**Air-muscle exoskeleton for both arms**

**Who needs it, and why**
- Robotics labs and workshops that want a wearable frame to help a person lift and hold things with both arms.
- About ten a year, at a middle price: cost matters, but less than safety and repair.

**What it must do**
- Carry 5 kg in each hand:
  - with the straight arm raised sideways to 50° from hanging;
  - with the elbow bent until the forearm is level (90°).
- Leave the wearer free to bend the elbow to 115°, swing the arm 80° forward, twist the upper arm 25° each way and the forearm 75° each way.
- Take commands while both hands hold a load.

**Wearer**
- Torso up to 310 mm wide and 210 mm deep.
- Shoulder joints 200 mm from the body's middle; 330 mm from shoulder to elbow, 280 mm from elbow to wrist.
- Upper arm up to 95 mm across; wrist and folded hand up to 68 mm.
- A helper assists with dressing. The frame must open by at least 340 mm.

**Limits**
- Worn mass: 7 kg at most.
- Air comes from a portable compressor that stands beside the wearer, at up to 8 bar, through one hose that can be uncoupled.
- Electricity is carried on the wearer: 12 V, 16 W, for 2 hours.
- Dry indoor use at room temperature, against clothing.
- ISO threads and stock air fittings, so that users can repair it.

**Safety**
- If power fails, the load sinks slowly.
- The wearer can stop it with both arms busy; a helper can stop it too.
- No fault in the controls may overload a muscle.

**Maker**
- A small robotics firm with printers, machine tools and a sewing bench, and with outside suppliers for castings, mouldings, composites, sheet metal, electronics and finishing.

## Design

## What 5 kg asks of each joint

The wrist is 330 + 280 = 610 mm from the shoulder. Held level, 5 kg asks for 5 × 9.81 × 0.61 = 30 N m, and the arm frame (about 1.3 kg) adds 4. At 50° that is 34 × sin 50° = 26 N m. The elbow needs 5 × 9.81 × 0.28 = 14 N m with the forearm level. A load gripped 80 mm beyond the wrist asks for up to 5 × 9.81 × 0.08 = 4 N m more at either joint. The wearer still carries the weight of his own arm.

## What a braided muscle gives

I use a latex tube in a polyester braid, 14 mm across when slack and 38 mm at most. Stretching the latex takes the first 0.6 bar. The pull at full length is pressure × 1134 mm² × 1.59:

- at 3 bar, 0.24 × 1134 × 1.59 = 430 N; I count on 840 N for a pair;
- at 1.5 bar, 160 N, so 650 N for four.

The pull falls to nothing when the muscle is about 38% shorter. Stroke, not strength, is what limits this machine.

## Where the loads go

| Choice | Taken | Alternative | Why it loses |
|---|---|---|---|
| Shoulder | Webbing hangers; the wearer's own joint is the centre | Rigid joint on the vest | A blocked arm's 52 N m would put 26 N m of twist into each side of a 50 × 3 mm arch: 12° of wind-up in 100 mm. It also needs three bearings a side round a centre that moves |
| Elbow pull | Muscles straight from band to band | Over a wheel of 50 mm radius | 90° takes 79 of the muscle's 264 mm and leaves about 6 N m. That is more than straight muscles give there, but still short of 14, and it adds a wheel and its bearing at each elbow. I took the simpler frame, with the shorter range. A wheel must go in after all, but these muscles do not fit above it: their brackets sit 166 mm over the elbow. Six of 200 mm along the forearm, on a 25 mm radius, are 20% shorter at 90°, where 1.59 falls to 0.67; at 3 bar that gives 6 × 0.24 × 1134 × 0.67 × 0.025 = 27 N m for 14 + 4 = 18 and the forearm frame. Their room and weight have to be checked |
| Flexors per arm | Four at 1.5 bar | Two at 1.5 bar | 9 N m at 49° of bend, where 11 is needed |
| Air pressure | 3, 1.5 and 1 bar by group | 3 bar for all | The extensors lie on the bent elbow and would press it six times as hard |

The hangers have a price: the wearer's shoulder bears up to 840 N of thrust. What a wearer tolerates is no safe limit: a shoulder joint must take that thrust into the vest after all, on arches of closed section against the twist. Both have to be sized, and how the joint follows a centre that moves is still to be worked out.

## Shoulder and elbow drives

Two lifters run from a milled anchor on each shoulder, over a grooved guide, to the outer rail just above the elbow. On a lever of about 62 mm they give 52 N m with the arm down. I estimate 30 N m at 55° and 26 at 60°, so they hold frame and payload to about 58°.

Four flexors on 52 mm give 34 N m when straight. The lever grows as the elbow bends, but the stroke runs out: an estimated 18 N m at 49°, 7 at 60° and nothing from 70°. Three extensors straighten the arm.

Each elbow pivot has an 8 mm stainless journal in a bronze bush. A lug on the spacer meets two shoulders of the upper rail at 0° and 130°. At the wrist an inner ring turns on acetal half-liners, and a pin stops it at 86.5° each way.

## A vest that opens like a door

Two arched uprights, joined by bars and waist hoops, carry everything. The left half swings 90° on two butt hinges at the back, once two toggle latches are undone and the side straps run out of their buckles. The front then opens by about 390 mm. Printed guides line up the bar ends as it shuts.

## Making ten a year

Ten sets pay for no mould or press tool. Strip, bar and prints cover nearly everything.

| Pieces | Material | Process, and what it asks of the shape |
|---|---|---|
| Uprights, arm rails, most arm bands | 7075-T6 sheet, 2, 3 and 5 mm | Laser, then roll or brake, except the flat upper-arm rails; generous radii, 40 mm inside the forearm rail's bends |
| Bars, hoops, back plate, muscle brackets | 5052-H32 sheet, 2 and 3 mm | Laser, some rolled or bent; holes near a bend are drilled afterwards |
| Lifter anchor, manifold | 6061-T6 | Milled and drilled |
| Inlet barbs, wrist rings | 6061-T6 | Turned; flats milled, screw holes tapped |
| Pivot nuts and spacers; bushes | 303 stainless; phosphor bronze | Turned |
| Muscle eyes | 304 stainless, 2 mm | Laser, tumbled well round to spare the braid |
| Guides, hoods, boxes, pack cover | PETG | Printed, turned so that little overhangs |
| Pads; straps and hangers | Foam; polyester webbing | Cut; hot-cut to seal the ends |

The arm rails settle the alloy, and a blocked arm settles their 5 mm. It puts 52 / 0.61 = 85 N on the wrist. At the elbow band, 210 mm away, each of two forearm rails takes 8.9 N m. Across a rivet hole of a 3 mm rail the section modulus is (20 − 4.2) × 3² / 6 = 24 mm³, so the stress would be about 380 MPa, and the rail might last only 10,000 to 100,000 full lifts. At 5 mm it is 380 × 3² / 5² = 137 MPa. The full section at the edge of the pivot's spacer, 268 mm from the wrist, sees about the same.

The upper rails take 85 × 0.305 / 2 = 13 N m at the inner one's empty bolt hole, 25 mm above the elbow. At 3 mm, on (20 − 5.5) × 3² / 6 = 22 mm³, that would be about 600 MPa, where even 7075 yields; at 5 mm it is about 215 MPa. If the wearer's arm took no share, the top band's rivets, 184 mm above the elbow, would see 85 × 0.464 / 2 = 20 N m on (20 − 4.2) × 5² / 6 = 66 mm³, or 300 MPa. 5052 would yield; 7075 does not.

## Air that fails softly

A filter-regulator gives 4.1 bar, a sealed regulator 3 bar for the lifters, and a second 1.5 bar for the elbows. The controller keeps the extensors to 1 bar. One manifold holds six channels, each with a normally shut fill valve, a normally open vent valve with a throttling silencer, a pressure sensor and a sealed relief valve. Without power the fill valves shut and the muscles vent slowly. The relief valves limit the force whatever the controller does; each group's has its own thread, so they cannot be swapped.

Holding all six vent valves shut takes 6 × 2.5 W, plus about 1 W for the electronics: 16 W. The 11.1 V, 6 Ah pack holds 67 Wh. Its six cells stand 56 mm deep under the cover, and the power switch's lead runs round them.

Commands come by voice and from a force pad in each wrist cuff. One stop button stands on a mast behind the head and is pressed by tipping the head back. The other is on the pack.

Valves, regulators, fittings, latches, hinges, buckles, battery and compressor are bought.

## Tubes and leads across moving joints

Air runs in 8 × 5 mm polyurethane tube with push-in fittings. The lifters' tubes are crimped to their outlets, so no elbow tube can be plugged in there. Wrist leads run up the outer rails, with slack loops at wrist, elbow and shoulder.

## Assembly and service

1. Rivet the vest, hinge its left half, and fit latches and linings.
2. Clamp hangers, straps and lifter anchors on the crowns with M5 studs.
3. Fit the back plate, valve block, board, battery and cover.
4. On the bench, rivet the arm frames, join the elbows and fit the eyes and the flexors' barbs; then hang the arms.
5. Fit the other barbs, then clip, fold and bind each muscle.
6. With the pack cover off, connect the long tubes and plug in the leads; then test from 1 bar upward.

A worn muscle comes off by its clip and binding. Spare holes 14 mm along the hangers adjust the arm's height.

## Check against the brief

| Target | Verdict |
|---|---|
| 5 kg, arm at 50° | Open: as drawn, held by calculation to about 58° with the load at the wrist. In the hand it takes 38 × sin 50° = 29 N m, against an estimated 30 at 55°, so little is left over and heavier arms may use it up; to be tested |
| 5 kg, forearm level | **Missed**: held to about 55° with the load at the wrist, a little less in the hand; no help from 70° |
| Elbow 115°, forearm twist 75° | Met: 130° and 86.5° |
| Swing 80°, upper-arm twist 25° | Laid out for 90° and 30°; to be tested on a wearer |
| Hands-free commands | Voice and wrist pads; to be tested |
| Torso 310 × 210 mm | Met: over 350 mm between the waist buckles, 232 mm between linings |
| Upper arm 95 mm, hand 68 mm | Met: 105 mm between rivet heads, 75 mm inside the wrist pad |
| Shoulders 200 mm out, arm 330 + 280 mm | Met: the joints are drawn on those centres, and the hangers adjust by 14 mm |
| Dry indoor use, against clothing | Open: the vest has 6 and 8 mm of foam, but the arm bands are bare, with rivet heads inward. They need a lining, for which (105 − 95) / 2 = 5 mm a side is left |
| Opening 340 mm | Met: about 390 mm |
| 7 kg worn | Budget 5.9 kg, estimate nearer 6.7 kg; to be weighed. That leaves 0.3 kg for shoulder joints, closed arches, wheels, arm linings, any thicker rails and two more flexors an arm; whether that is enough is open |
| One hose, up to 8 bar | Met: self-sealing coupling, then a regulator down to 4.1 bar, ahead of valves rated for 7 |
| 12 V, 16 W, 2 h | Met by calculation: a steady 16 W takes 16 × 2 = 32 of the pack's 67 Wh. The pack is used only down to 10.8 V; that it stays above that for 2 h is to be tested. Half the pack, 3 Ah, would be 0.18 kg lighter, but 33 / 16 = 2.1 h would drain it fully |
| Slow sinking | To be tested, with the silencers' throttles set to suit |
| Two stops | Both fitted; the head's reach to its button is to be tested on a wearer |
| Muscle overload | Relief valves at 3.3, 1.7 and 1.2 bar; flexors at 3 bar must be fed and limited like the lifters, not through the elbows' regulator; to be tested |
| ISO threads, stock fittings | Met: metric and G1/8 threads, bought push-in fittings for 8 mm tube; of the air fittings, only the muscles' barbs are specially turned |
| Middle price | Open: not costed; the parts and the outside work have to be priced first |

Weak spots, each to be settled before release:

- With 5 kg on a level arm, the shoulder is asked for 34 N m, and the lifters give less than 15 there. The manual must keep a loaded arm to the 50° asked for.
- The upper rails may see up to 300 MPa, and how many lifts any arm rail lasts is untested. Even smooth 7075-T6 endures only about 160 MPa in the long run, so their life has to be worked out with the holes' notches, and the rails made thicker there if it is short. Inspect them at the bands' rivets and at the upper rails' bolt holes.
- The pivot nut's wall is 0.96 mm, so its screw is limited to 3 N m. Whether that clamps firmly enough for a blocked arm is still to be calculated; an M5 screw would leave a wall of 1.46 mm.
- The wrist liners are open halves with 0.2 mm of play, and their seat needs a trial.
- Lifting speed depends on throttled valves and is unproven; it has to be derived from their flow, then timed.

## The wearer's shoulder still takes the thrust

In the model below, shoulder and elbow are still as first drawn. Both hold up release, the shoulder because it can hurt the wearer: until it is changed, nobody wears the frame with air in its lifters. Heavier arms also eat into the lifters' small surplus, which has to be worked out again.

design.py (build123d, millimetres) builds the pieces and their assembly, and ends with product, the parts list, where each made piece names the folder of its shop programs. Its other words: bodies: what moves as one, the first standing still; joins: how the copies of a body hold; joints: a tree, each at 0 in the pose drawn; stops: copies that meet at the end of a range; followers: pushed along until they touch; cables: drawn only; order: each copy with the way it comes from, and how far; show: about six seconds of the product at work; stands: false if it is held, hung or bolted down; beside: lies by the product; pushed: stays until it is moved on; slings: cloth or cord fast to two bodies; yearly: how many are made in a year; spec: the ratings, loads, sizes and flows of such a product; drives: what moves each axis; tools: tool points with their payload. Part 1 of 4:

FILE: design.py
"""Two-arm exoskeleton driven by air muscles. Right and left are the wearer's: the right arm lies toward -x."""
import functools
import math
from collections import defaultdict

from build123d import *


RIGHT, LEFT = -1, 1
HAND = {RIGHT: "right", LEFT: "left"}

# Clearance holes and standard threads
RIVET_3, RIVET_4, CLEAR_M3, CLEAR_M4, CLEAR_M5, CLEAR_M6 = 3.2, 4.2, 3.4, 4.5, 5.5, 6.4
CLINCH_M4, STUD_M5, STANDOFF_M3 = 5.4, 5, 4.2
G18_D, G18_PITCH, G18_CORE, G18_LENGTH, G18_DRILLED = 9.728, 0.907, 8.8, 7, 12  # ISO 228 G1/8
M8_D, M8_PITCH, M8_CORE, M8_LENGTH, M8_DRILLED = 8, 1, 7, 7.5, 12  # ISO 261 M8 x 1

# Vest
STRIP_W, STRIP_T, FOAM_T, WEB_T = 50, 2, 6, 1.5
VEST_HALF = 125  # centre to the outer face of an upright, fore and aft
LEAN, FOOT_X, FOOT_Z = 13, 106, 296  # the uprights lean outward from their feet
UPRIGHT_H, ARCH_R = 395, 97
UPRIGHT_T = 3  # the lifters twist the arch
EDGE_BREAK = 0.4  # on the strips that are too long for the tumbler
LEG_SLOT, LEG_SLOT_AT = (120, 28), 116  # lightens the rear leg between its bars
WAIST_Z, CHEST_Z = 321, 499
HOOP_REACH, HOOP_R = 88, 52
WAIST_RIVET, WAIST_RISE, CHEST_RIVET = 12, (13, 37), 13
END_GAP, LINING_LAP, LINING_ANGLE = 0.4, 3, 54
BACK_PAD_T, PAD_GAP = 8, 2.5
GUIDE_SPAN, GUIDE_T, GUIDE_LIP, GUIDE_PLAY, GUIDE_HOLES = (-10, 7), 4, 3, 0.3, [(-5.5, -12), (-5.5, 12)]
GUIDE_FLARE = 32  # the left bar swings in at 30 degrees
KEEPER_HOLES, LATCH_HOLES = [(-51, -10.5), (-51, 10.5)], [(28, 0), (44, 0)]
HINGE_L, HINGE_LEAF, HINGE_T, HINGE_KNUCKLE, HINGE_PIN, HINGE_HOLE = 50, 20, 1.5, 6, 3, 12  # a 50 x 40 butt hinge
HINGE_AT, HINGE_RANGE = {WAIST_Z: 25, CHEST_Z: 208}, 90  # up the middle of the left upright's rear leg
RIVET_ROOM = 9  # clears the rivets of the fixed leaves
CROWN_HOLES, CROWN_SLEEVE, CROWN_STUD_L = [(-10, 0), (10, 0)], (8, 3 * WEB_T), 20
SADDLE_DROP = UPRIGHT_T + CROWN_SLEEVE[1]
CROWN_PLATE, CROWN_PAD, SADDLE_OUT = (58, 104), (66, 110), 5  # along and across the shoulder

# Straps
WEB_W, SIDE_WEB_W = 50, 20
CHEST_LEAN, CROSSING, CROSS_SLOPE = 17, (0, -85, 632), 27
BUCKLE_OUT, BUCKLE_BAR, LOOP_R, LOOP_LAP = 146, 3.5, 2.5, 38
SIDE_SLOPE, SIDE_X, SIDE_LEAN, SIDE_TAIL = 50, 179, 5, {RIGHT: (-9, 66), LEFT: (5, 76)}  # tails: lean and length
CAM_AT, SIDE_GAP, SIDE_LAP = (38, 12), (-67, -20), 21
RING_R = (WEB_W + 1 + BUCKLE_BAR) / 2
CAM_BUCKLE, CAM_ANVIL = (28, 26, 12), 4
CAM_TAB, CAM_HOLES = (14, 2), [(-21, -6), (-21, 6)]  # its mounting tab lies open beyond the lever
HANGER_HEADING = {-1: 17, 1: 36}  # front and rear
# How each limp hanger falls: where it leaves the crown, its twist, and where it meets the arm
HANGER_FALL = {(RIGHT, -1): (60, 6, 83), (RIGHT, 1): (81, 2, 45), (LEFT, -1): (61, 13, 75), (LEFT, 1): (95, 24, 51)}
HANGER_U, HANGER_LAP = 6, {-1: 18, 1: 24}
HANGER_STEP, TAKEN_UP = 14, [(RIGHT, -1)]  # a second pair of holes shortens a hanger to suit the wearer
STITCH, STITCH_AT, THREAD_D = (11, 42), 26, 0.7
SIDE_STITCH, SIDE_STITCH_AT = (11, 15), 13
LATCH_PIN, LOOP_PIN, LOOP_BAR, LATCH_RANGE, LOOP_LIFT = (6, 0, 7), (18, 0, 4), (-30, 0, 4), 100, 30
LATCH_DRAW = 0.2  # with the bars butted, the keeper lies so far beyond the free loop

# Shoulder block and microphone box
BLOCK_AT, BLOCK_DIP, BLOCK_L, BLOCK_WALL, BLOCK_SKIRT, BLOCK_LUG = (31, 0, 17), 17, 20, 3, 12, (9, 20)
ANCHOR_W, ANCHOR_T, ANCHOR_TOP, ANCHOR_FOOT, ANCHOR_HEEL, ANCHOR_FILLET = 34, 5, 9, 6, -17, 5
BOX_ANGLE, BOX_W, BOX_L, BOX_H, BOX_WALL, BOX_FLOOR, LID_T = 21, 38, 50, 15, 1.8, 2.4, 2.4
BOX_SCREWS = [(x, y) for x in (-14, 14) for y in (-20, 20)]
BOX_RIVETS, MODULE = [(-6, 0), (6, 0)], (20, 44, 1.6)
MODULE_Z, PLUG_GRIP = 6, 0.06
JACK_X, JACK_D, JACK_L, JACK_BODY = -4, 3.5, 14, 8  # 3.5 mm phone plug
SPEECH_PLUGS = {"Speech plug": (4, 10), "Speech supply plug": (-6.5, 5)}  # place and width

# Arms: elbow centre, then raise, swing, twist and bend in degrees
POSE = {RIGHT: ((-305, -105, 326), 15, 14.5, -2, 17.5), LEFT: ((354, -83, 340), 29, 7, -6, 21)}
SHOULDER_CENTRE, RAISE_RANGE, SWING_RANGE, TWIST_RANGE = (200, -16, 625), 60, (-20, 90), 30  # the wearer's joint; raising counts from rest against the vest
RAIL_W, RAIL_T, RAIL_END_R, BAND_W, BAND_T = 20, 5, 12, 25, 2
UPPER_HALF, BAND_R, TOP_R = 59, 49, 18
TOP_Z, MID_Z, SPARE_Z, SHOULDER_BOLT_Z = 190, 90, (64, 76), 25
BAND_RIVET, HANGER_RIVET, CLOSE_RIVET_4 = 6.5, 6.5, 4.1
SHOE_W, SHOE_SPAN, SHOE_WRAP, SHOE_PLAY, SHOE_RIVET, SHOE_FLOOR = 46, (166, 210), 2.5, 0.2, 172, 3  # the lifters' guide on the outer rail
SHOE_CREST, SHOE_CROWN, SHOE_GROOVE, SHOE_PITCH = (4.5, 186), 100, (14, 4.5), 22  # thickness and height of the crest; radius and depth of a groove
FORE_HALF, CRANK, CRANK_R, TAPER = 72, ((72, -28), (66, -50)), 40, 4.6
REAR_Z, ANCHOR_Z, WRIST_Z, RAIL_TIP = -70, -145, -280, 9
REAR_DEPTH, REAR_R, ANCHOR_DEPTH, ANCHOR_R = 60, 52, 58, 48
FRONT_ANCHORS, REAR_ANCHORS = (39, 12), 13  # degrees round the band's corner
ELBOW_RANGE = 130  # further, the forearm's anchors would meet the muscle heads
LUG_R, LUG_H, LUG_ANGLE, BOSS_R = 8.3, 4.1, 180 - ELBOW_RANGE, 7.9  # the stop lug and the rail's boss that it runs round
KEY_R, KEY_PIN, KEY_ANGLE = 8, (4, 10), 90 - LUG_ANGLE / 2
JOURNAL_D, JOURNAL_PLAY, END_PLAY, THRUST_T = 8, 0.08, 0.5, 1.6
BUSH_D, BUSH_GRIP, BUSH_SHORT, BUSH_FLANGE = 10, 0.04, 0.1, (13, 1)
PIVOT_HEAD, PIVOT_FLATS, STANDOFF, STANDOFF_BORE = (18, 3), 16, (16, 8), 5.2
SPACER_D, SPACER_BORE, SPACER_GROOVE = 24, 6.2, (0.8, 0.4)
RING_W, RING_BORE, WRIST_SCREW, WRIST_RANGE, WASHER_T = 14, 84.4, 3.3, 86.5, 0.5
LINER_W, LINER_T, LINER_Z, LINER_GAP, LINER_PLAY = 7, 2, -3, 3, 0.2
CUFF_D, CUFF_BORE, CUFF_TOP, CUFF_END, CUFF_LIP, LIP_T = 83.4, 76, 8, -22, 87, 2
GROOVE_W, GROOVE_D, CUFF_PIN = 4, 80.6, (2, 4)
SENSOR_D, SENSOR_T, SENSOR_Z = 18.3, 0.5, -4  # FSR 402
TIE_MOUNTS, TIES = (-168, -243), (-92, -124, -208)

# Muscles and push-in fittings for 8 mm tube
BRACKET_T, BRACKET_R, BRACKET_OUT, BRACKET_UP, BRACKET_HOLE, BRACKET_RIVET = 3, 4, 14.5, 7, 11, 12
FLEXOR_DROP, EXTENSOR_DROP = 24, 15.5  # from a bracket's rivets to the underside of its shelf
PAIR_PITCH = 15  # of a stock Y piece
BRAID_D, BRAID_BORE, BLADDER_D, BLADDER_BORE = 14, 12.8, 12, 10
BARB_D, BARB_RIDGE, BARB_FLANGE, BARB_PILOT, BARB_L, BARB_BORE = 10.6, 13.2, (14.6, 3), (10.8, 2.5), 20, 6
BARB_FLATS, CONNECTOR_KEY = 13, 5  # for a thin 13 mm spanner and a 5 mm hexagon key
EYE_T, EYE_R, EYE_M5, EYE_SLOT, EYE_WEB, EYE_BAR = 2, 6.5, 5.3, (12.6, 4.6), 2.2, (18, 21.5)
REAR_EYE_RISE, TWIN_SLOTS = 3, [(-8, 4), (8, 4)]
FOLD_W, FOLD_T, NECK_D, BINDING = 12, 4, 11, (22.5, 28.5)
HEAD_L, TAIL_L, CORD_T, CLIP_AT = 32, 38, 1.4, -8.9
HOSE_CLIP, TAIL_CLIP = (9, 7), (5, 5)  # width of the band, and of the screw's hexagon
# The free end beyond each binding: its turn about the muscle, its lean and its length
FREE_END, FREE_ENDS = (0, 35, 9), {(RIGHT, "flexor B"): (-75, 45, 28), (LEFT, "flexor A"): (70, 45, 16), **{(s, f"lifter {k}"): (180, 35, 9) for s in HAND for k in "AB"}}
TUBE_D, TUBE_BORE, TUBE_BEND, FITTING_D, COLLAR_D, COLLAR_OUT = 8, 5, 24, 14, 10.4, 3
SOCKET = 18 - COLLAR_OUT  # 8 mm push-in fittings take 18 mm of tube
CONNECTOR_L, Y_L, CROSS_ARM, COLLAR_GAP = 17, 37, 20, 1
REAR_PITCH = CROSS_ARM + COLLAR_OUT + TUBE_BEND
SHOULDER_TUBE, TUBE_LEAD = 19, 1.5
# The front crosses stand so that their branch tubes leave each collar straight and bend at a radius of 20 or more
FRONT_CROSS = {RIGHT: Pos(-7, -72, 264) * Rot(1, -7, -11), LEFT: Pos(-3, -77, 257) * Rot(11, -1, -18)}

# Back pack, seen from behind: across, height above the floor
PLATE_HALF, PLATE_NECK, PLATE_STEP, PLATE_TOP, PLATE_CROP = 126, 85, 350, 546, 15
PLATE_WINDOWS = [(35, 391, 92, 64), (-60, 393, 44, 26), (-67, 452, 76, 30), (50, 452, 110, 30), (0, 499, 68, 42), (0, 489, 120, 22), (-98, 499, 36, 42), (98, 499, 36, 42),
                 (30, 322, 62, 36), (-49, 322, 24, 36)]  # centre and size
PLATE_RIVETS = [(a, z) for a in (-70, 70) for z in (WAIST_Z, CHEST_Z + 15)]
MANIFOLD, MANIFOLD_Z, VALVE_PITCH, GALLERY_D, CHANNEL_D, CHANNEL_DEPTH = (120, 82, 16), 432, 17, 8, 6.8, 63
FILL_Y, GAUGE_Y, VENT_Y, RELIEF_Y, SUPPLY_PORT, WORK_PORT, PORT_D, THROTTLE_D = 14, 32.5, 51, 70, -2, 6.5, 2.5, 1.2
# Seven stations: the two lifter channels, the regulator that feeds the elbows, and the four elbow channels
CHANNELS = {group: k * VALVE_PITCH for k, group in ((-3, (LEFT, "lifter")), (-2, (RIGHT, "lifter")), (0, (LEFT, "extensor")), (1, (LEFT, "flexor")), (2, (RIGHT, "flexor")), (3, (RIGHT, "extensor")))}
REDUCER_X, REDUCER_PORT, GALLERY_WALL, LIMITER_L = -VALVE_PITCH, 5, 7.4, 22
# Each kind of relief valve has a thread of its own, so that the settings cannot change places
RELIEFS, GAUGE_THREAD, PORT_THREAD = {"flexor": (5, 0.8), "lifter": (6, 1), "extensor": (7, 1)}, (5, 0.8), 4
VALVE, VALVE_SCREWS, SCREW_DEPTH, COIL_H, GAUGE_H = (15.6, 26, 14), [(-5.5, -9.5), (5.5, 9.5)], (7, 9.5), 22, 16
# Two screws into the rear chest bar and one lower down hold the manifold against the mast's leverage
BAR_SCREWS, PLATE_SCREWS = [(s * 2.5 * VALVE_PITCH, 77) for s in (-1, 1)], [(REDUCER_X, GAUGE_Y)]
MANIFOLD_HOLES = BAR_SCREWS + PLATE_SCREWS
POCKET, POCKET_ROWS, POCKET_LAND = (14, 2.5), (46, 63), 9  # in the manifold's back, either side of the mast
MAST_D, MAST_WALL, MAST_L, MAST_SOCKET, MAST_TIES, STOP_LEAD = 12, 1, 320, (12.1, 40), (90, 230), 3  # carries the head stop
POD_D, POD_L, POD_WALL, POD_TILT, POD_SOCKET, POD_SEAT = 27, 28, 3, 45, (12.3, 20), (-8, -7)
STOP_HOLE, STOP_NUT = 16.3, 19  # a 16 mm panel button
BOARD, BOARD_CORNER, BOARD_AT, BOARD_H = (126, 66, 1.6), 2, (41, 391), 8
BOARD_HOLES = [(x, y) for x in (-59, 59) for y in (-29, 29)]
VALVE_SOCKETS = [((k - 5.5) * 8.8, 28) for k in range(12)]
SOCKETS = {"battery": (-47, -27), "switch": (-36, -28), "stop": (-25, -28), "head stop": (-11, -28), "speech": (18, -28), "left": (35, -28), "right": (46, -28), "pressure": (53, 4)}
# The battery is six 18650 cells, two side by side and three deep, with their protection board
BATTERY, BATTERY_AT, CRADLE_HOLES, STRAP_T, LOCK_WASHER_T = (68, 38, 56), (-60, 390), [(0, -29), (0, 29)], 1, 0.5
REGULATOR, REGULATOR_AT, REGULATOR_HOLES = 28, (-20, WAIST_Z - 8), [(-8, 9), (8, -9)]
COVER, COVER_Z, COVER_WALL, COVER_EAR = (220, 188, 62), 446, 1.8, 4.5
COVER_HOLES = [(a, z) for a in (-118, 118) for z in (-70, 88)]
BUTTONS_AT, CHARGE_Z = (505, 38), 470

# Mannequin: height, centre across, half width, half depth, fullness
TORSO = [(0, 20, 174, 90, 2.8), (45, 20, 181, 96, 2.8), (100, 19, 180, 100, 2.7), (160, 16, 171, 100, 2.6), (220, 11, 160, 98, 2.6),
         (280, 7, 152, 98, 2.6), (350, 4, 150, 100, 2.6), (420, 2, 155, 104, 2.6), (480, 0, 159, 107, 2.6), (525, 0, 162, 106, 2.5),
         (565, 0, 166, 99, 2.3), (600, 0, 166, 88, 2.3), (630, 0, 160, 78, 2.3), (655, 0, 148, 70, 2.2), (680, 0, 124, 63, 2.1),
         (702, -1, 102, 60, 2), (725, -2, 87, 60, 2), (750, -4, 77, 60, 2), (775, -6, 73, 61, 2), (800, -7, 72, 61, 2),
         (825, -7, 72, 61, 2), (850, -7, 72, 61, 2)]
# The furrows of its front at groin, belly and chest, by height: distance from the middle, width, depth
FURROWS = {0: (38, 26, 16), 45: (72, 26, 12), 100: (114, 26, 5), 220: (0, 28, 8), 280: (0, 28, 8), 350: (0, 26, 4), 420: (70, 50, 7), 480: (0, 24, 9), 525: (0, 24, 7), 565: (0, 24, 4)}
# Its shoulders: across, underside, top, half depth
SHOULDERS = [(-246, 594, 616, 10), (-240, 582, 634, 21), (-222, 574, 656, 31), (-190, 570, 676, 40), (-140, 564, 684, 48),
             (0, 560, 690, 54), (140, 564, 684, 48), (190, 570, 676, 40), (235, 572, 656, 34), (270, 578, 632, 23), (280, 590, 614, 10)]
SHOULDER_Y = -16
NECK_CUT, NECK_TOP = 37, 791

# Compressor
COMPRESSOR_AT, TANK_D, TANK_L, TANK_Z, PUMP_D, PUMP_Z = (-797, 330, 0), 156, 340, 110, 96, 268
HANDLE_AT, HANDLE_SCREWS, DRAIN_Z = (96, 56), (201, 213), 26
HEAD_SCREWS, HEAD_TOP, UNION_AT, UNION_L, CRANK_END = [(x, y) for x in (-55, -15) for y in (-20, 20)], 348, (16, -30, 343), 18, -59

# Centre line of each muscle without air: head to tail, in the upper arm's own frame. Each is just taut where its joint stretches it most:
# between barb and binding the flexors are 264 long
MUSCLE_WAYS = {
    (RIGHT, "flexor A"): [(-54, -60, 88), (-41, -88, 50), (-32, -93, 4), (-37, -76, -41)],
    (RIGHT, "flexor B"): [(-49, -76, 91), (-50, -106, 51), (-47, -108, 3), (-39, -92, -42)],
    (RIGHT, "flexor C"): [(30, -73, 99), (26, -101, 59), (21, -109, 11), (20, -92, -36)],
    (RIGHT, "flexor D"): [(69, -60, 89), (76, -85, 48), (72, -90, 1), (59, -75, -45)],
    (RIGHT, "extensor A"): [(-28, 102, 102), (-29, 143, 66), (-33, 135, 13), (-29, 87, -12)],
    (RIGHT, "extensor B"): [(14, 101, 99), (13, 143, 64), (10, 137, 11), (9, 89, -15)],
    (RIGHT, "extensor C"): [(39, 100, 97), (31, 142, 63), (30, 138, 11), (34, 89, -14)],
    (RIGHT, "lifter A"): [(-58, 2, 317), (-66, -3, 275), (-73, -8, 232), (-76, -11, 186), (-76, -10, 120)],
    (RIGHT, "lifter B"): [(-58, 19, 320), (-66, 16, 276), (-73, 13, 232), (-76, 11, 186), (-76, 9, 120)],
    (LEFT, "flexor A"): [(63, -66, 88), (65, -97, 50), (65, -100, 2), (60, -83, -43)],
    (LEFT, "flexor B"): [(38, -70, 95), (40, -105, 60), (40, -117, 13), (34, -96, -34)],
    (LEFT, "flexor C"): [(-55, -76, 89), (-59, -105, 49), (-58, -110, 1), (-47, -94, -43)],
    (LEFT, "flexor D"): [(-73, -62, 93), (-73, -93, 54), (-65, -96, 7), (-57, -81, -39)],
    (LEFT, "extensor A"): [(22, 98, 102), (16, 138, 65), (22, 131, 12), (26, 84, -15)],
    (LEFT, "extensor B"): [(-5, 101, 96), (-3, 142, 60), (0, 136, 7), (-1, 87, -17)],
    (LEFT, "extensor C"): [(-38, 98, 96), (-33, 139, 60), (-34, 135, 7), (-35, 86, -18)],
    (LEFT, "lifter A"): [(85, 47, 298), (82, 35, 262), (79, 5, 224), (76, -11, 186), (75, -13, 120)],
    (LEFT, "lifter B"): [(85, 65, 298), (83, 54, 262), (80, 27, 224), (76, 11, 186), (76, 6, 120)],
}


# ---------------------------------------------------------------- places
def sin(degrees):
    return math.sin(math.radians(degrees))


def cos(degrees):
    return math.cos(math.radians(degrees))


def tan(degrees):
    return math.tan(math.radians(degrees))


def frame(origin, z, x=None):
    return Location(Plane(origin, x_dir=x, z_dir=z))


def point(place, *at):
    return (place * Pos(*at)).position


def way(place, *along):
    return (point(place, *along) - place.position).normalized()


FLIP, HALF_TURN = Rot(180, 0, 0), Rot(0, 0, 180)
TO_X, TO_FRONT = Rot(0, 90, 0), Rot(90, 0, 0)
BAR_Y, INNER_Y = VEST_HALF + STRIP_T, VEST_HALF - UPRIGHT_T
FRONT = frame((0, -BAR_Y, 0), (0, -1, 0), (1, 0, 0))  # outer face of the front bars
BACK = frame((0, BAR_Y, 0), (0, 1, 0), (-1, 0, 0))  # outer face of the rear bars
PACK = BACK * Pos(0, 0, STRIP_T)  # outer face of the back plate
BOX = Pos(0, ARCH_R - VEST_HALF, UPRIGHT_H - ARCH_R) * Rot(90 - BOX_ANGLE, 0, 0) * Pos(0, 0, ARCH_R)
BLOCK = Pos(BLOCK_AT) * Rot(0, BLOCK_DIP - 90, 0) * Rot(0, 0, 90)  # outer face of the lifter anchor: z inboard, y down


def upright(side):
    """Foot of an upright: x outward across the strip, z along it."""
    return Rot(0, 0, 90 - 90 * side) * Pos(FOOT_X, 0, FOOT_Z) * Rot(0, LEAN, 0)


def crown(side, down=0.0):
    return upright(side) * Pos(0, 0, UPRIGHT_H - down)


def hinge(z):
    """Under the pin of the hinge on that rear bar: x toward its moving leaf, z out of the back."""
    return upright(LEFT) * Pos(0, BAR_Y, HINGE_AT[z]) * Rot(-90, 0, 0)


def leaf_holes(toward):
    return [(toward * WAIST_RIVET, y) for y in (-HINGE_HOLE, HINGE_HOLE)]


def upper_arm(side):
    """Elbow centre: z up the arm, -y its front."""
    at, lift, swing, twist, _ = POSE[side]
    return Pos(at) * Rot(0, -side * lift, 0) * Rot(-swing, 0, 0) * Rot(0, 0, twist)


def forearm(side):
    return upper_arm(side) * Rot(-POSE[side][4], 0, 0)


def upright_x(z, across=0.0):
    """x at height z of a line that runs up the left upright."""
    return FOOT_X + (z - FOOT_Z) * tan(LEAN) + across / cos(LEAN)


def bar_holes(z):
    """Rivets of a bar on the left upright, as x and height."""
    if z == CHEST_Z:
        x, d = upright_x(z), CHEST_RIVET
        return [(x - d, z), (x + d, z), (x + d * sin(LEAN), z + d * cos(LEAN)), (x - d * sin(LEAN), z - d * cos(LEAN))]
    return [(p.X, p.Z) for p in (point(upright(LEFT), -WAIST_RIVET, 0, w) for w in WAIST_RISE)]


def rail_x(z):
    """Inner face of a forearm rail, on its taper."""
    return CRANK[1][0] + (z - CRANK[1][1]) * tan(TAPER)


def on_rail(z):
    """Outer face of a forearm rail at the level z of its inner face: z out of the rail, x down it."""
    return Pos(rail_x(z), 0, z) * Rot(0, 90 + TAPER, 0) * Pos(0, 0, RAIL_T)


def on_band(z, depth, radius, toward, side, angle):
    """Outer face of a tapered band, round its corner by angle: z out of the band, y up the arm."""
    normal = Vector(side * sin(angle) * cos(TAPER), toward * cos(angle), -sin(angle) * sin(TAPER))
    up = Vector(side * sin(TAPER), 0, cos(TAPER))
    centre = Vector(side * (rail_x(z) - radius * cos(TAPER)), toward * (depth - radius), z + radius * sin(TAPER))
    at = centre + normal * radius
    return frame(at + up * ((z - at.Z) / up.Z), normal, up.cross(normal))


def front_anchors(side):
    """Outermost first."""
    spots = [(side, FRONT_ANCHORS[0]), (side, FRONT_ANCHORS[1]), (-side, FRONT_ANCHORS[1]), (-side, FRONT_ANCHORS[0])]
    return [on_band(ANCHOR_Z, ANCHOR_DEPTH, ANCHOR_R, -1, s, angle) for s, angle in spots]


def rear_anchors(side, rise=0):
    outer, inner = (on_band(REAR_Z, REAR_DEPTH, REAR_R, 1, s, REAR_ANCHORS) for s in (side, -side))
    return [p * Pos(0, rise) for p in (outer, frame((0, REAR_DEPTH, REAR_Z), (0, 1, 0), (-1, 0, 0)), inner)]


def lifter_seat(side):
    """End of the standoff on the outer rail: z outward, y up the arm."""
    return frame((side * (UPPER_HALF + RAIL_T + STANDOFF[1]), 0, SHOULDER_BOLT_Z), (side, 0, 0), (0, side, 0))


def front_brackets(side):
    return [Rot(0, 0, 45 * s) * Pos(0, -UPPER_HALF, TOP_Z) for s in (side, -side)]


REAR_BRACKET = HALF_TURN * Pos(0, BAND_T - UPPER_HALF - WEB_T, TOP_Z)
FRONT_SHELF, REAR_SHELF = (Pos(0, -BRACKET_OUT, -drop) for drop in (FLEXOR_DROP, EXTENSOR_DROP))


def muscle_ends(side):
    """Name: (face that the barb bears on, z away from the muscle; centre of the eye, z toward the muscle, y through the eye)."""
    upper, fore, eye = upper_arm(side), forearm(side), Pos(0, 0, EYE_T / 2) * Rot(-90, 0, 0)
    heads = [b * FRONT_SHELF * Pos(s * PAIR_PITCH / 2, 0, 0) for b in front_brackets(side) for s in (side, -side)]
    ends = {f"flexor {k}": (upper * h, fore * a * eye) for k, h, a in zip("ABCD", heads, front_anchors(side))}
    heads = [REAR_BRACKET * REAR_SHELF * Pos(-s * REAR_PITCH, 0, 0) for s in (side, 0, -side)]
    ends |= {f"extensor {k}": (upper * h, fore * a * eye) for k, h, a in zip("ABC", heads, rear_anchors(side))}
    for k, toward in (("A", -1), ("B", 1)):
        head = crown(side) * BLOCK * Pos(side * toward * PAIR_PITCH / 2, 0, 0)
        ends[f"lifter {k}"] = (head, upper * lifter_seat(side) * Pos(TWIN_SLOTS[side * toward > 0]) * eye)
    return ends


# ---------------------------------------------------------------- webbing
def strap_run(start, folds, length):
    """A straight strap that leaves the plane start along its x. A fold is (the next plane, radius), or (a length, radius) to double back.
    Gives runs of stations (centre, heading, normal, a unit of width across), straight and folded in turn. length: of the last run, or the plane that ends it."""
    at, heading, up = start.origin, start.x_dir, start.z_dir
    runs, last = [], (at, heading, up, up.cross(heading))
    for target, radius in folds:
        doubled = not isinstance(target, Plane)
        axis = up.cross(heading) if doubled else up.cross(target.z_dir).normalized()
        angle = 180 if doubled else up.get_angle(target.z_dir)
        square = heading - axis * heading.dot(axis)
        reach = target if doubled else (target.origin - at).dot(target.z_dir) / heading.dot(target.z_dir) - radius * tan(angle / 2) / square.length
        at += heading * reach
        centre, spin = at + axis.cross(square.normalized()) * radius, Axis((0, 0, 0), axis)
        drift = axis * (heading.dot(axis) / square.length * radius * math.radians(angle))
        across = axis / axis.dot(up.cross(heading))
        fold = [(centre + (at - centre).rotate(spin, angle * k / 8) + drift * (k / 8), heading.rotate(spin, angle * k / 8), up.rotate(spin, angle * k / 8), across) for k in range(9)]
        runs += [[last, fold[0]], fold]
        last = fold[-1]
        at, heading, up = last[:3]
    if isinstance(length, Plane):
        edge = up.cross(length.z_dir)
        end = (at + heading * ((length.origin - at).dot(length.z_dir) / heading.dot(length.z_dir)), heading, up, edge / edge.dot(up.cross(heading)))
    else:
        end = (at + heading * length, heading, up, up.cross(heading))
    return runs + [[last, end]]


def chest_plane(side):
    """Middle of the crossed strap that buckles on that side; x runs down it to the buckle."""
    normal = Vector(0, -cos(CHEST_LEAN), sin(CHEST_LEAN))
    down = Vector(0, -sin(CHEST_LEAN), -cos(CHEST_LEAN))
    return Plane(Vector(CROSSING) + normal * (side * WEB_T / 2), x_dir=Vector(side * cos(CROSS_SLOPE), 0, 0) + down * sin(CROSS_SLOPE), z_dir=normal)


def buckle(side):
    """Middle of the bar that the crossed strap loops round."""
    return Location(chest_plane(side)) * Pos(BUCKLE_OUT, 0, -LOOP_R)


def side_bar(side):
    """Where the side strap loops round the bow of the D-ring, x along the strap."""
    return Rot(0, 0, -side * (SIDE_SLOPE - CROSS_SLOPE)) * Pos(math.sqrt((RING_R - BUCKLE_BAR / 2) ** 2 - (SIDE_WEB_W / 2) ** 2) + BUCKLE_BAR / 2, 0, 0)


def cross_strap(side):
    start = Plane(buckle(side) * Pos(-LOOP_LAP, 0, -LOOP_R) * FLIP)
    top = Plane(crown(-side, UPRIGHT_T + 2.5 * WEB_T))
    return strap_run(start, [(LOOP_LAP, LOOP_R), (top, 32)], Plane(crown(-side) * Pos(STRIP_W / 2, 0, 0) * TO_X))


def side_strap(side):
    start = Plane(buckle(side) * side_bar(side) * Pos(SIDE_LAP, 0, -LOOP_R) * HALF_TURN * FLIP)
    flank = Plane((side * SIDE_X, 0, CHEST_Z - STRIP_W * 1.5), z_dir=(side * cos(SIDE_LEAN), 0, sin(SIDE_LEAN)))
    reach = HOOP_REACH - STRIP_T - CAM_ANVIL - WEB_T / 2
    hoop = Plane(upright(side) * Pos(reach, 0, 0) * TO_X)
    lean, length = SIDE_TAIL[side]
    tail = Plane(point(upright(side), reach, 0, -8), z_dir=(side * cos(lean), 0, sin(lean)))
    return strap_run(start, [(SIDE_LAP, LOOP_R), (flank, 10), (hoop, 30), (tail, 12)], length)


def hanger(side, toward):
    """The front (toward -1) or rear (1) hanger, from under the crown to the top band. Right and left are cut to one length."""
    arm, top = upper_arm(side), crown(side, UPRIGHT_T + WEB_T * (1 + toward / 2))
    heading, (leave, twist, meet) = HANGER_HEADING[toward], HANGER_FALL[side, toward]
    along = way(top, sin(heading), side * toward * cos(heading), 0)
    start = Plane(point(top, HANGER_U, 0, 0) - along * (HANGER_LAP[toward] + HANGER_STEP * ((side, toward) in TAKEN_UP)), x_dir=along, z_dir=way(top, 0, 0, 1))
    face = toward * (UPPER_HALF + WEB_T / 2 - BAND_T * (toward > 0))
    knee, corner = point(arm, 0, face, TOP_Z + meet), point(top, HANGER_U, side * toward * leave, 0)
    leg = Plane(knee, z_dir=(corner - knee).cross(way(arm, cos(twist), sin(twist), 0)) * toward)
    band = Plane(knee, z_dir=way(arm, 0, toward, 0))
    return strap_run(start, [(leg, 28 if toward > 0 else 45), (band, 20)], Plane(arm * Pos(0, 0, TOP_Z - BAND_W / 2)))


def hanger_rivets(toward):
    """On the outer face of the top band, z outward."""
    if toward < 0:
        return [Pos(0, -UPPER_HALF, TOP_Z + z) * TO_FRONT for z in (-HANGER_RIVET, HANGER_RIVET)]
    return [HALF_TURN * Pos(x, BAND_T - UPPER_HALF, TOP_Z) * TO_FRONT for x in (-BRACKET_RIVET, BRACKET_RIVET)]


def cam_buckle(side):
    """On the inside of the waist hoop, x down the side strap."""
    return frame(point(upright(side), HOOP_REACH - STRIP_T, -side * CAM_AT[0], CAM_AT[1]), way(upright(side), -1, 0, 0), side_strap(side)[-3][0][1])


@functools.cache
def straps():
    """Name: (runs, width, holes as (place, diameter))."""
    found = {}
    for side in HAND:
        hand = HAND[side].capitalize()
        crown_holes = lambda s: [(crown(s, UPRIGHT_T) * Pos(x, y), CROWN_SLEEVE[0]) for x, y in CROWN_HOLES]
        found[f"{hand} cross strap"] = (cross_strap(side), WEB_W, crown_holes(-side))
        found[f"{hand} side strap"] = (side_strap(side), SIDE_WEB_W, [])
        for toward, word, hole in ((-1, "front", RIVET_4), (1, "rear", RIVET_3)):
            runs = hanger(side, toward)
            other = Pos(runs[0][0][1] * (-HANGER_STEP if (side, toward) in TAKEN_UP else HANGER_STEP))
            spare = [(other * place, diameter) for place, diameter in crown_holes(side)]
            found[f"{hand} {word} hanger"] = (runs, WEB_W, crown_holes(side) + spare + [(upper_arm(side) * p, hole) for p in hanger_rivets(toward)])
    return found


# ---------------------------------------------------------------- features that several pieces share
def turned(*profile):
    """A piece of revolution about z through (radius, z) corners."""
    with BuildPart() as piece:
        with BuildSketch(Plane.XZ):
            Polygon(*profile, align=None)
        revolve(axis=Axis.Z)
    return piece.part


def ring(outside, bore, z0, z1):
    return turned((bore / 2, z0), (outside / 2, z0), (outside / 2, z1), (bore / 2, z1))


def hexagon(flats, height):
    with BuildPart() as prism:
        with BuildSketch():
            RegularPolygon(flats / 2, 6, major_radius=False)
        extrude(amount=height)
    return prism.part


def spacer_tube(d, length):
    return turned((STANDOFF_BORE / 2, 0), (d / 2 - 0.3, 0), (d / 2, 0.3), (d / 2, length - 0.3), (d / 2 - 0.3, length), (STANDOFF_BORE / 2, length))


def drilled(solid, places, diameter, depth=12):
    """Holes along z of each place, through whatever lies within depth / 2 of it."""
    with BuildPart() as piece:
        add(solid)
        with Locations(*places):
            Cylinder(diameter / 2, depth, mode=Mode.SUBTRACT)
    return piece.part


def edges_broken(solid, axis):
    """A chamfer round the outline of the two outermost faces along the axis."""
    with BuildPart() as piece:
        add(solid)
        faces = piece.faces().filter_by(axis).sort_by(axis)
        chamfer(faces[0].outer_wire().edges() + faces[-1].outer_wire().edges(), EDGE_BREAK)
    return piece.part


def rolled(plane, width, height, radius, thickness, keep, length):
    """The part within keep (x0, y0, x1, y1) of a rounded hoop of strip about the plane's origin, centred on the plane."""
    with BuildPart() as piece:
        with BuildSketch(plane):
            RectangleRounded(width, height, radius)
            RectangleRounded(width - 2 * thickness, height - 2 * thickness, radius - thickness, mode=Mode.SUBTRACT)
            with Locations(keep[:2]):
                Rectangle(keep[2] - keep[0], keep[3] - keep[1], align=Align.MIN, mode=Mode.INTERSECT)
        extrude(amount=length / 2, both=True)
    return piece.part


def plate(outline, thickness, corner, *holes):
    """A flat piece on z = 0. holes: (centres, diameter)."""
    with BuildPart() as piece:
        with BuildSketch() as flat:
            Polygon(*outline, align=None)
            fillet(flat.vertices(), corner)
            for centres, diameter in holes:
                with Locations(*centres):
                    Circle(diameter / 2, mode=Mode.SUBTRACT)
        extrude(amount=thickness, dir=(0, 0, 1))
    return piece.part


def oblong(width, height):
    return [(-width / 2, -height / 2), (width / 2, -height / 2), (width / 2, height / 2), (-width / 2, height / 2)]


def shifted(centres, at):
    return [(x + at[0], y + at[1]) for x, y in centres]


LOW = (Align.CENTER, Align.CENTER, Align.MIN)
HIGH = (Align.CENTER, Align.CENTER, Align.MAX)
FAR = 500


# ---------------------------------------------------------------- vest
def upright_strip(side):
    """The right one carries the microphone box; the rear leg of the left one takes the hinges."""
    strip = rolled(Plane.YZ, 2 * VEST_HALF, 2 * UPRIGHT_H, ARCH_R, UPRIGHT_T, (-FAR, 0, FAR, FAR), STRIP_W)
    spots = [Plane(upright(LEFT)).to_local_coords(Vector(x, 0, z)) for bar in (WAIST_Z, CHEST_Z) for x, z in bar_holes(bar)]
    spots = [(p.X, p.Z) for p in spots] + [(WAIST_RIVET, w) for w in WAIST_RISE]
    strip = drilled(strip, [Pos(u, y, w) * TO_FRONT for u, w in spots for y in {-VEST_HALF, -side * VEST_HALF}], RIVET_4)
    if side == RIGHT:
        strip = drilled(strip, [HALF_TURN * BOX * Pos(at) for at in BOX_RIVETS], RIVET_3)
    else:
        for toward, diameter in ((1, RIVET_4), (-1, RIVET_ROOM)):
            strip = drilled(strip, [upright(LEFT).inverse() * hinge(z) * Pos(at) for z in HINGE_AT for at in leaf_holes(toward)], diameter)
    with BuildPart() as arch:
        add(drilled(strip, [Pos(x, y, UPRIGHT_H) for x, y in CROWN_HOLES], CLEAR_M5))
        with BuildSketch(Plane.XZ.offset(-side * VEST_HALF)):
            with Locations((0, LEG_SLOT_AT)):
                SlotOverall(*LEG_SLOT, rotation=90)
        extrude(amount=2 * UPRIGHT_T, both=True, mode=Mode.SUBTRACT)
    return arch.part


def make_upright(side):
    with BuildPart() as arch:
        add(upright_strip(side))
        chamfer(arch.edges().filter_by(Axis.X).group_by(Axis.Z)[0], EDGE_BREAK)
    return edges_broken(arch.part, Axis.X)


def make_waist_hoop():
    """It has a pair of holes for the cam buckle of either side."""
    strip = rolled(Plane.XY.offset(STRIP_W / 2), 2 * HOOP_REACH, 2 * BAR_Y, HOOP_R, STRIP_T, (0, -FAR, FAR, FAR), STRIP_W)
    places = [Pos(WAIST_RIVET, y, w) * TO_FRONT for w in WAIST_RISE for y in (-BAR_Y, BAR_Y)]
    return drilled(drilled(strip, places, RIVET_4), [upright(s).inverse() * cam_buckle(s) * Pos(at) for s in HAND for at in CAM_HOLES], RIVET_3)


def bar(z, sides, *holes, hinged=False):
    """A bar at height z from the centre, or from its hinge, to the upright on these sides; its ends follow their lean."""
    across = {s: STRIP_W / 2 if z == CHEST_Z else -END_GAP for s in sides} | ({LEFT: -END_GAP} if hinged else {})
    ends = [[(s * upright_x(z + h, across[s]) if s in across else 0, z + h) for h in (-s * STRIP_W / 2, s * STRIP_W / 2)] for s in (1, -1)]
    rivets = [(s * x, h) for s in sides for x, h in bar_holes(z)] + [(p.X, p.Z) for p in (point(hinge(z), *at) for at in leaf_holes(-1)) if hinged]
    seen = lambda spots: [(-x if hinged else x, h) for x, h in spots]  # the rear bars are drawn from behind
    return plate(seen(ends[0] + ends[1]), STRIP_T, 1, (seen(rivets), RIVET_4), *holes)


def keeper_bar(z):
    return bar(z, [RIGHT], (shifted(KEEPER_HOLES, (-LATCH_DRAW, z)), RIVET_4), (shifted(GUIDE_HOLES, (0, z)), RIVET_3))


def latch_bar(z):
    return bar(z, [LEFT], (shifted(LATCH_HOLES, (0, z)), RIVET_4))


def make_right_chest_bar():
    return keeper_bar(CHEST_Z)


def make_left_chest_bar():
    return latch_bar(CHEST_Z)


def make_right_waist_bar():
    return keeper_bar(WAIST_Z)


def make_left_waist_bar():
    return latch_bar(WAIST_Z)


def rear_chest_strip():
    return bar(CHEST_Z, [RIGHT], ([p for p in PLATE_RIVETS if p[1] != WAIST_Z], RIVET_4), (BAR_NUTS, CLINCH_M4), hinged=True)


def make_rear_chest_bar():
    return edges_broken(rear_chest_strip(), Axis.Z)


def make_rear_waist_bar():
    return bar(WAIST_Z, [RIGHT], ([p for p in PLATE_RIVETS if p[1] == WAIST_Z], RIVET_4), (shifted(REGULATOR_HOLES, REGULATOR_AT), CLINCH_M4), hinged=True)


def make_hinge_leaf(toward):
    """The fixed leaf (toward -1) has the outer knuckles and the pin."""
    r, play = HINGE_KNUCKLE / 2, 0.1
    pin = Pos(0, 0, r) * TO_FRONT
    with BuildPart() as leaf:
        with Locations((toward * HINGE_LEAF / 2, 0)):
            Box(HINGE_LEAF, HINGE_L, HINGE_T, align=LOW)
        with Locations(pin):
            Cylinder(r, HINGE_L)
        with Locations(*[pin * Pos(0, 0, k * HINGE_L / 5) for k in ((-1, 1) if toward < 0 else (-2, 0, 2))]):
            Box(2 * r + 1, 2 * r + 1, HINGE_L / 5 + play, mode=Mode.SUBTRACT)
        with Locations(pin):
            Cylinder((HINGE_PIN + play * (toward > 0)) / 2, HINGE_L, mode=Mode.ADD if toward < 0 else Mode.SUBTRACT)
        with Locations(*leaf_holes(toward)):
            Hole(RIVET_4 / 2)
    return leaf.part


def make_hinge_packer():
    return plate(shifted(oblong(HINGE_LEAF, HINGE_L), (HINGE_LEAF / 2, 0)), STRIP_T, 1, (leaf_holes(1), RIVET_4))


def make_bar_guide():
    """A channel, riveted on the end of the right bar. The left bar enters its flared mouth; the lips hold it fore and aft as well as up and down."""
    (x0, x1), half, front = GUIDE_SPAN, STRIP_W / 2 + GUIDE_PLAY, GUIDE_T + STRIP_T + GUIDE_PLAY
    with BuildPart() as room:
        with BuildSketch(Plane.XY.offset(GUIDE_T)):
            Polygon((x0, -half), (0, -half), (x1, -half - x1 * tan(LEAN)), (x1, half + x1 * tan(LEAN)), (0, half), (x0, half), align=None)
        extrude(amount=front + GUIDE_LIP)
        with BuildSketch(Plane.XZ):
            Polygon((x0, 0), (x1, 0), (x1, front + x1 * tan(GUIDE_FLARE)), (0, front), (x0, front), align=None)
        extrude(amount=STRIP_W, both=True, mode=Mode.INTERSECT)
    with BuildPart() as guide:
        with Locations(((x0 + x1) / 2, 0)):
            Box(x1 - x0, 2 * (half + GUIDE_LIP), front + GUIDE_LIP, align=LOW)
        fillet(guide.edges().filter_by(Axis.X), 1)
        add(room.part, mode=Mode.SUBTRACT)
        with Locations((0, 0, GUIDE_T)):
            Box(STRIP_W, 2 * (half - GUIDE_LIP), STRIP_W, align=LOW, mode=Mode.SUBTRACT)
        with Locations(*GUIDE_HOLES):
            Hole(RIVET_3 / 2 + 0.1)
    return guide.part


def under_arch(drop, thickness, size):
    """A layer that follows the crown of an upright, drop below its outer face."""
    keep = (-size[1] / 2, UPRIGHT_H - ARCH_R, size[1] / 2, FAR)
    return rolled(Plane.YZ.offset(SADDLE_OUT), 2 * (VEST_HALF - drop), 2 * (UPRIGHT_H - drop), ARCH_R - drop, thickness, keep, size[0])


def saddle(drop, thickness, size):
    with BuildPart() as layer:
        add(under_arch(drop, thickness, (size[0], 2 * ARCH_R)))
        flat = VEST_HALF - ARCH_R
        angle = math.degrees((size[1] / 2 - flat) / (ARCH_R - drop))
        for s in (-1, 1):
            split(bisect_by=Plane((0, s * flat, UPRIGHT_H - ARCH_R), z_dir=(0, s * cos(angle), -sin(angle))), keep=Keep.BOTTOM)
        fillet(layer.edges().filter_by(lambda e: abs(e.length - thickness) < 0.01 and abs(e.center().Y) > flat + 1), 8)
    return layer.part


def make_crown_plate():
    """A saddle that spreads the load over the shoulder. Its two studs are flush underneath."""
    return drilled(saddle(SADDLE_DROP, STRIP_T, CROWN_PLATE), [Pos(x, y, UPRIGHT_H - SADDLE_DROP) for x, y in CROWN_HOLES], STUD_M5)


def make_crown_pad():
    return saddle(SADDLE_DROP + STRIP_T, FOAM_T, CROWN_PAD)


def make_crown_sleeve():
    """Takes the studs' clamping force past the three layers of webbing."""
    return spacer_tube(*CROWN_SLEEVE)


def make_upright_lining():
    with BuildPart() as lining:
        add(rolled(Plane.YZ, 2 * INNER_Y, 2 * (UPRIGHT_H - UPRIGHT_T), ARCH_R - UPRIGHT_T, FOAM_T, (-FAR, 1, 0, FAR), STRIP_W))
        split(bisect_by=Plane((0, ARCH_R - VEST_HALF, UPRIGHT_H - ARCH_R), z_dir=(0, sin(LINING_ANGLE), cos(LINING_ANGLE))), keep=Keep.BOTTOM)
    return lining.part


def hoop_lining(y0, y1):
    return rolled(Plane.XY, 2 * (HOOP_REACH - STRIP_T), 2 * VEST_HALF, HOOP_R - STRIP_T, FOAM_T, (STRIP_W / 2 + 1, y0, FAR, y1), STRIP_W)


def make_short_hoop_lining():
    return hoop_lining(-FAR, SIDE_GAP[0] + 5)


def make_long_hoop_lining():
    return hoop_lining(SIDE_GAP[1], FAR)


def bar_lining(z):
    heights = (z - STRIP_W / 2, z + STRIP_W / 2 + LINING_LAP)
    outline = [(0.5 - GUIDE_SPAN[0], h) for h in heights[::-1]] + [(upright_x(h, -STRIP_W / 2 - LINING_LAP - 0.5), h) for h in heights]
    return outline


def make_left_chest_lining():
    return plate(bar_lining(CHEST_Z), FOAM_T, 1)


def make_left_waist_lining():
    return plate(bar_lining(WAIST_Z), FOAM_T, 1)


def make_right_chest_lining():
    return plate([(-x, z) for x, z in bar_lining(CHEST_Z)], FOAM_T, 1, (shifted(KEEPER_HOLES, (0, CHEST_Z)), 10))


def make_right_waist_lining():
    return plate([(-x, z) for x, z in bar_lining(WAIST_Z)], FOAM_T, 1, (shifted(KEEPER_HOLES, (0, WAIST_Z)), 10))


def make_back_pad():
    """It fills the frame of bars and uprights, and shuts the back plate's windows."""
    half = [(upright_x(z, -STRIP_W / 2 - LINING_LAP - PAD_GAP), z) for z in (WAIST_Z + STRIP_W / 2 + PAD_GAP, CHEST_Z - STRIP_W / 2 - PAD_GAP)]
    return plate(half + [(-a, z) for a, z in half[::-1]], BACK_PAD_T, 6)


def webbing(name):
    runs, width, holes = straps()[name]
    with BuildPart() as strap:
        for run in runs:
            corners = [[at + across * (a * width / 2) + up * (b * WEB_T / 2) for a, b in ((-1, -1), (1, -1), (1, 1), (-1, 1))] for at, _, up, across in run]
            add(Solid.make_loft([Wire.make_polygon(c) for c in corners], ruled=len(run) == 2))
        for place, diameter in holes:
            with Locations(place):
                Cylinder(diameter / 2, 16, mode=Mode.SUBTRACT)
    return strap.part


def make_right_cross_strap():
    return webbing("Right cross strap")


def make_right_side_strap():
    return webbing("Right side strap")


def make_right_front_hanger():
    return webbing("Right front hanger")


def make_right_rear_hanger():
    return webbing("Right rear hanger")


def make_left_cross_strap():
    return webbing("Left cross strap")


def make_left_side_strap():
    return webbing("Left side strap")


def make_left_front_hanger():
    return webbing("Left front hanger")


def make_left_rear_hanger():
    return webbing("Left rear hanger")


def make_d_ring():
    """The wide strap is sewn round its bar, the narrow one round its bow."""
    with BuildPart() as d_ring:
        with BuildSketch():
            for grow, mode in ((BUCKLE_BAR / 2, Mode.ADD), (-BUCKLE_BAR / 2, Mode.SUBTRACT)):
                with BuildSketch(mode=mode) as bow:
                    Circle(RING_R + grow)
                    with Locations((-grow, 0)):
                        Rectangle(FAR, FAR, align=(Align.MIN, Align.CENTER), mode=Mode.INTERSECT)
                    fillet(bow.vertices(), 2 + grow)
        extrude(amount=BUCKLE_BAR / 2, both=True)
        chamfer(d_ring.edges().filter_by(Plane.XY), 1)
    return d_ring.part

def make_cam_buckle():
    """Its sprung cam bites the side strap against the anvil. A pull on the tail tightens the harness; a thumb on the lever lets the strap run right out."""
    length, width, height = CAM_BUCKLE
    with BuildPart() as body:
        Box(*CAM_BUCKLE, align=LOW)
        fillet(body.edges().filter_by(Axis.Y).group_by(Axis.Z)[-1], 4)
        with Locations((0, 0, 1.5)):
            Box(length, SIDE_WEB_W + 2, height, align=LOW, mode=Mode.SUBTRACT)
        with BuildSketch() as tab:
            with Locations((-length / 2, 0)):
                Rectangle(CAM_TAB[0], width, align=(Align.MAX, Align.CENTER))
            fillet(tab.vertices().group_by(Axis.X)[0], 4)
            with Locations(*CAM_HOLES):
                Circle(RIVET_3 / 2, mode=Mode.SUBTRACT)
        extrude(amount=CAM_TAB[1])
        with Locations((length / 2 - 5, 0)):
            Box(10, width, CAM_ANVIL, align=LOW)
        with Locations(Pos(length / 2 - 5, 0, CAM_ANVIL + WEB_T + 2.7) * TO_FRONT):
            Cylinder(3, width)
        with Locations((-2, 0, height - 2.5)):
            Box(length - 6, SIDE_WEB_W, 1.5, align=LOW)
    return body.part


def make_box_stitch(length, width):
    return rolled(Plane.XY.offset(THREAD_D / 2), length, width, 1.5, THREAD_D, (-FAR, -FAR, FAR, FAR), THREAD_D)


def make_latch_base():
    with BuildPart() as base:
        with Locations((27, 0)):
            Box(52, 22, 1.5, align=LOW)
        with Locations((6, -10.25), (6, 10.25)):
            Box(10, 1.5, 7, align=LOW)
        with Locations(Pos(LATCH_PIN) * TO_FRONT):
            Cylinder(4, 22)
            Cylinder(1.5, 28)
        with Locations(*LATCH_HOLES):
            Hole(RIVET_4 / 2)
    return base.part


def make_latch_lever():
    with BuildPart() as lever:
        with BuildSketch(Plane.XZ):
            Polygon((11, 11.5), (11, 10), (62, 10), (81, 14.5), (81, 16), (62, 11.5), align=None)
        extrude(amount=14, both=True)
        fillet(lever.edges().filter_by(Axis.Z).group_by(Axis.X)[-1], 5)
        for y in (12.5, -14):
            with BuildSketch(Plane.XZ.offset(y)):
                Polygon((2, 3), (4, 1), (26, 1), (60, 8), (60, 11), (4, 11.5), (2, 9.5), align=None)
            extrude(amount=1.5)
        with Locations(Pos(LATCH_PIN) * TO_FRONT, Pos(LOOP_PIN) * TO_FRONT):
            Cylinder(1.5, 30, mode=Mode.SUBTRACT)
    return lever.part


def make_latch_loop():
    """Drawn as it sits, sprung by the draw."""
    with BuildPart() as loop:
        with BuildLine() as wire:
            x0, x1, z = LOOP_PIN[0], LOOP_BAR[0] - LATCH_DRAW, LOOP_PIN[2]
            FilletPolyline((x0, -12, z), (x0, -19.5, z), (x1, -18, z), (x1, 18, z), (x0, 19.5, z), (x0, 12, z), radius=4)
        with BuildSketch(Plane(wire.line @ 0, z_dir=wire.line % 0)):
            Circle(1.5)
        sweep()
    return loop.part


def make_latch_keeper():
    with BuildPart() as keeper:
        with BuildSketch():
            with BuildLine():
                ThreePointArc((-50, -23.5), (-59, 0), (-50, 23.5))
                Polyline((-50, 23.5), (-37, 13), (-30, 13), (-30, -13), (-37, -13), (-50, -23.5))
            make_face()
            with Locations(*KEEPER_HOLES):
                Circle(RIVET_4 / 2, mode=Mode.SUBTRACT)
        extrude(amount=2)
        with BuildSketch(Plane.XZ):
            with Locations((-30, 4)):
                Circle(4)
            with Locations((-32.5, 4)):
                SlotOverall(8, 4, mode=Mode.SUBTRACT)
        extrude(amount=13, both=True)
    return keeper.part


def anchor_profile():
    """Corners of the lifter anchor's section, as y and z from its outer face: the upstand's top, the toe, the heel and the inside corner."""
    to_block = lambda x, z: tuple(point(BLOCK.inverse(), x, 0, z))[1:]
    down_to = lambda z, depth: ((BLOCK_AT[2] - z + depth * sin(BLOCK_DIP)) / cos(BLOCK_DIP), depth)
    return [(-ANCHOR_TOP, ANCHOR_T), (-ANCHOR_TOP, 0), down_to(0, 0), to_block(ANCHOR_HEEL, 0), to_block(ANCHOR_HEEL, ANCHOR_FOOT), down_to(ANCHOR_FOOT, ANCHOR_T)]


ANCHOR_PORTS = [Pos(x, 0) * FLIP for x in (-PAIR_PITCH / 2, PAIR_PITCH / 2)]
ANCHOR_STUDS = [BLOCK.inverse() * Pos(x, y, ANCHOR_FOOT) for x, y in CROWN_HOLES]


def make_lifter_anchor():
    """A milled angle. Its upstand carries both lifters; its foot is held on the crown by two studs that are spaced along the pull."""
    with BuildPart() as anchor:
        with BuildSketch(Plane.YZ) as section:
            Polygon(*anchor_profile(), align=None)
            fillet(section.vertices().sort_by_distance(anchor_profile()[-1])[0], ANCHOR_FILLET)
        extrude(amount=ANCHOR_W / 2, both=True)
    return drilled(drilled(anchor.part, ANCHOR_PORTS, BRACKET_HOLE), ANCHOR_STUDS, CLEAR_M5, 14)


def make_shoulder_block():
    """A hood over the anchor's upstand and the two connectors; it carries no load."""
    inside, top = ANCHOR_W + 0.4, -ANCHOR_TOP - BLOCK_WALL
    with BuildPart() as block:
        with BuildSketch(Plane.YZ):
            Polygon((top, 0), (BLOCK_SKIRT, 0), (BLOCK_SKIRT, BLOCK_L - BLOCK_LUG[0]), (BLOCK_LUG[1], BLOCK_L - BLOCK_LUG[0]), (BLOCK_LUG[1], BLOCK_L), (top, BLOCK_L), align=None)
        extrude(amount=inside / 2 + BLOCK_WALL, both=True)
        fillet(block.edges().filter_by(Axis.Z).group_by(Axis.Y)[0], 2 * BLOCK_WALL)
        with Locations((0, -ANCHOR_TOP)):
            Box(inside, FAR, FAR, align=(Align.CENTER, Align.MIN, Align.CENTER), mode=Mode.SUBTRACT)
    return block.part


SOCKET_Z = MODULE_Z + MODULE[2] + 3


def make_microphone_box():
    with BuildPart() as box:
        with BuildSketch():
            RectangleRounded(BOX_W, BOX_L, 3)
        extrude(amount=BOX_H)
        with BuildSketch(Plane.XY.offset(BOX_FLOOR)) as pocket:
            Rectangle(BOX_W - 2 * BOX_WALL, BOX_L - 2 * BOX_WALL)
            with Locations(*BOX_SCREWS):
                Rectangle(7, 7, mode=Mode.SUBTRACT)
            fillet(pocket.vertices(), 1.2)
        extrude(amount=BOX_H, mode=Mode.SUBTRACT)
        with Locations((0, -MODULE[1] / 2), (0, MODULE[1] / 2)):  # ledges with end stops for the speech module
            Box(MODULE[0] + 1, 5, MODULE_Z + MODULE[2], align=LOW)
        with Locations((0, 0, MODULE_Z)):
            Box(MODULE[0] + 1, MODULE[1] + 0.3, MODULE[2], align=LOW, mode=Mode.SUBTRACT)
        with Locations((0, -BOX_L / 2, MODULE_Z + MODULE[2])):  # notch for the leads' plugs
            Box(MODULE[0] + 1, 6, BOX_H, align=LOW, mode=Mode.SUBTRACT)
        with BuildSketch(Plane.XZ.offset(-MODULE[1] / 2)):  # the body of the microphone's plug passes the wall and seats on the jack
            with Locations((JACK_X, SOCKET_Z + BOX_H / 2)):
                SlotCenterToCenter(BOX_H, JACK_BODY + 0.4, rotation=90)
        extrude(amount=-BOX_L, mode=Mode.SUBTRACT)
        with Locations(*BOX_RIVETS):
            Hole(RIVET_3 / 2 + 0.1)
        with Locations(*[(x, y, BOX_H) for x, y in BOX_SCREWS]):
            Hole(0.9, 10)
    return box.part


def make_microphone_lid():
    with BuildPart() as lid:
        with BuildSketch():
            RectangleRounded(BOX_W, BOX_L, 3)
        extrude(amount=LID_T)
        with Locations((0, -12), (0, 4)):  # posts that keep the module on its ledges
            Box(14, 2.4, BOX_H - MODULE_Z - MODULE[2], align=HIGH)
        with Locations(*[(x, y, LID_T) for x, y in BOX_SCREWS]):
            CounterBoreHole(1.3, 2.3, LID_T / 2)
    return lid.part


def make_speech_module():
    with BuildPart() as module:
        Box(*MODULE, align=LOW)
        with Locations((JACK_X, (MODULE[1] - JACK_L - 1.5) / 2, MODULE[2])):
            Box(7, JACK_L + 1.5, 6, align=LOW)
        with Locations((0, -MODULE[1] / 2 + 3, MODULE[2])):
            Box(MODULE[0], 6, 6, align=LOW)
        with Locations((0, -4, MODULE[2])):
            Box(9, 9, 1.5, align=LOW)
        with Locations(Pos(JACK_X, MODULE[1] / 2, MODULE[2] + 3) * TO_FRONT):
            Cylinder((JACK_D - PLUG_GRIP) / 2, JACK_L + 0.5, align=LOW, mode=Mode.SUBTRACT)  # its contacts grip the 3.5 mm plug
        for x, width in SPEECH_PLUGS.values():
            with Locations((x, -MODULE[1] / 2, MODULE[2] + 3)):
                Box(width - PLUG_GRIP, 8, 4, mode=Mode.SUBTRACT)  # JST sockets
    return module.part


def make_speech_plug(name):
    width = SPEECH_PLUGS[name][1]
    with BuildPart() as plug:
        Box(width, 8, 4)
        with Locations((0, -8.5, 0)):
            Box(width + 2.5, 9, 6)
    return plug.part


JACK = upright(RIGHT) * HALF_TURN * BOX * Pos(JACK_X, MODULE[1] / 2, SOCKET_Z) * Rot(-90, 0, 0)
MICROPHONE = frame((-95, -130, 766), (0.36, -0.1, 1))


def make_microphone():
    """Plug, gooseneck and capsule."""
    with BuildPart() as microphone:
        with Locations(JACK):
            add(turned((0, -JACK_L), (JACK_D / 2, -JACK_L), (JACK_D / 2, 0), (JACK_BODY / 2, 0), (JACK_BODY / 2, 11), (3, 15), (0, 15)))
        with Locations(MICROPHONE):
            add(turned((0, -20), (2.8, -20), (3, -10), (5, -8), (5, 22), (0, 22)))
        with BuildLine() as neck:
            Spline(point(JACK, 0, 0, 14), (-160, -113, 673), (-130, -120, 702), point(MICROPHONE, 0, 0, -19), tangents=[way(JACK, 0, 0, 1), way(MICROPHONE, 0, 0, 1)])
        with BuildSketch(Plane(neck.line @ 0, z_dir=neck.line % 0)):
            Circle(2)
        sweep()
    return microphone.part
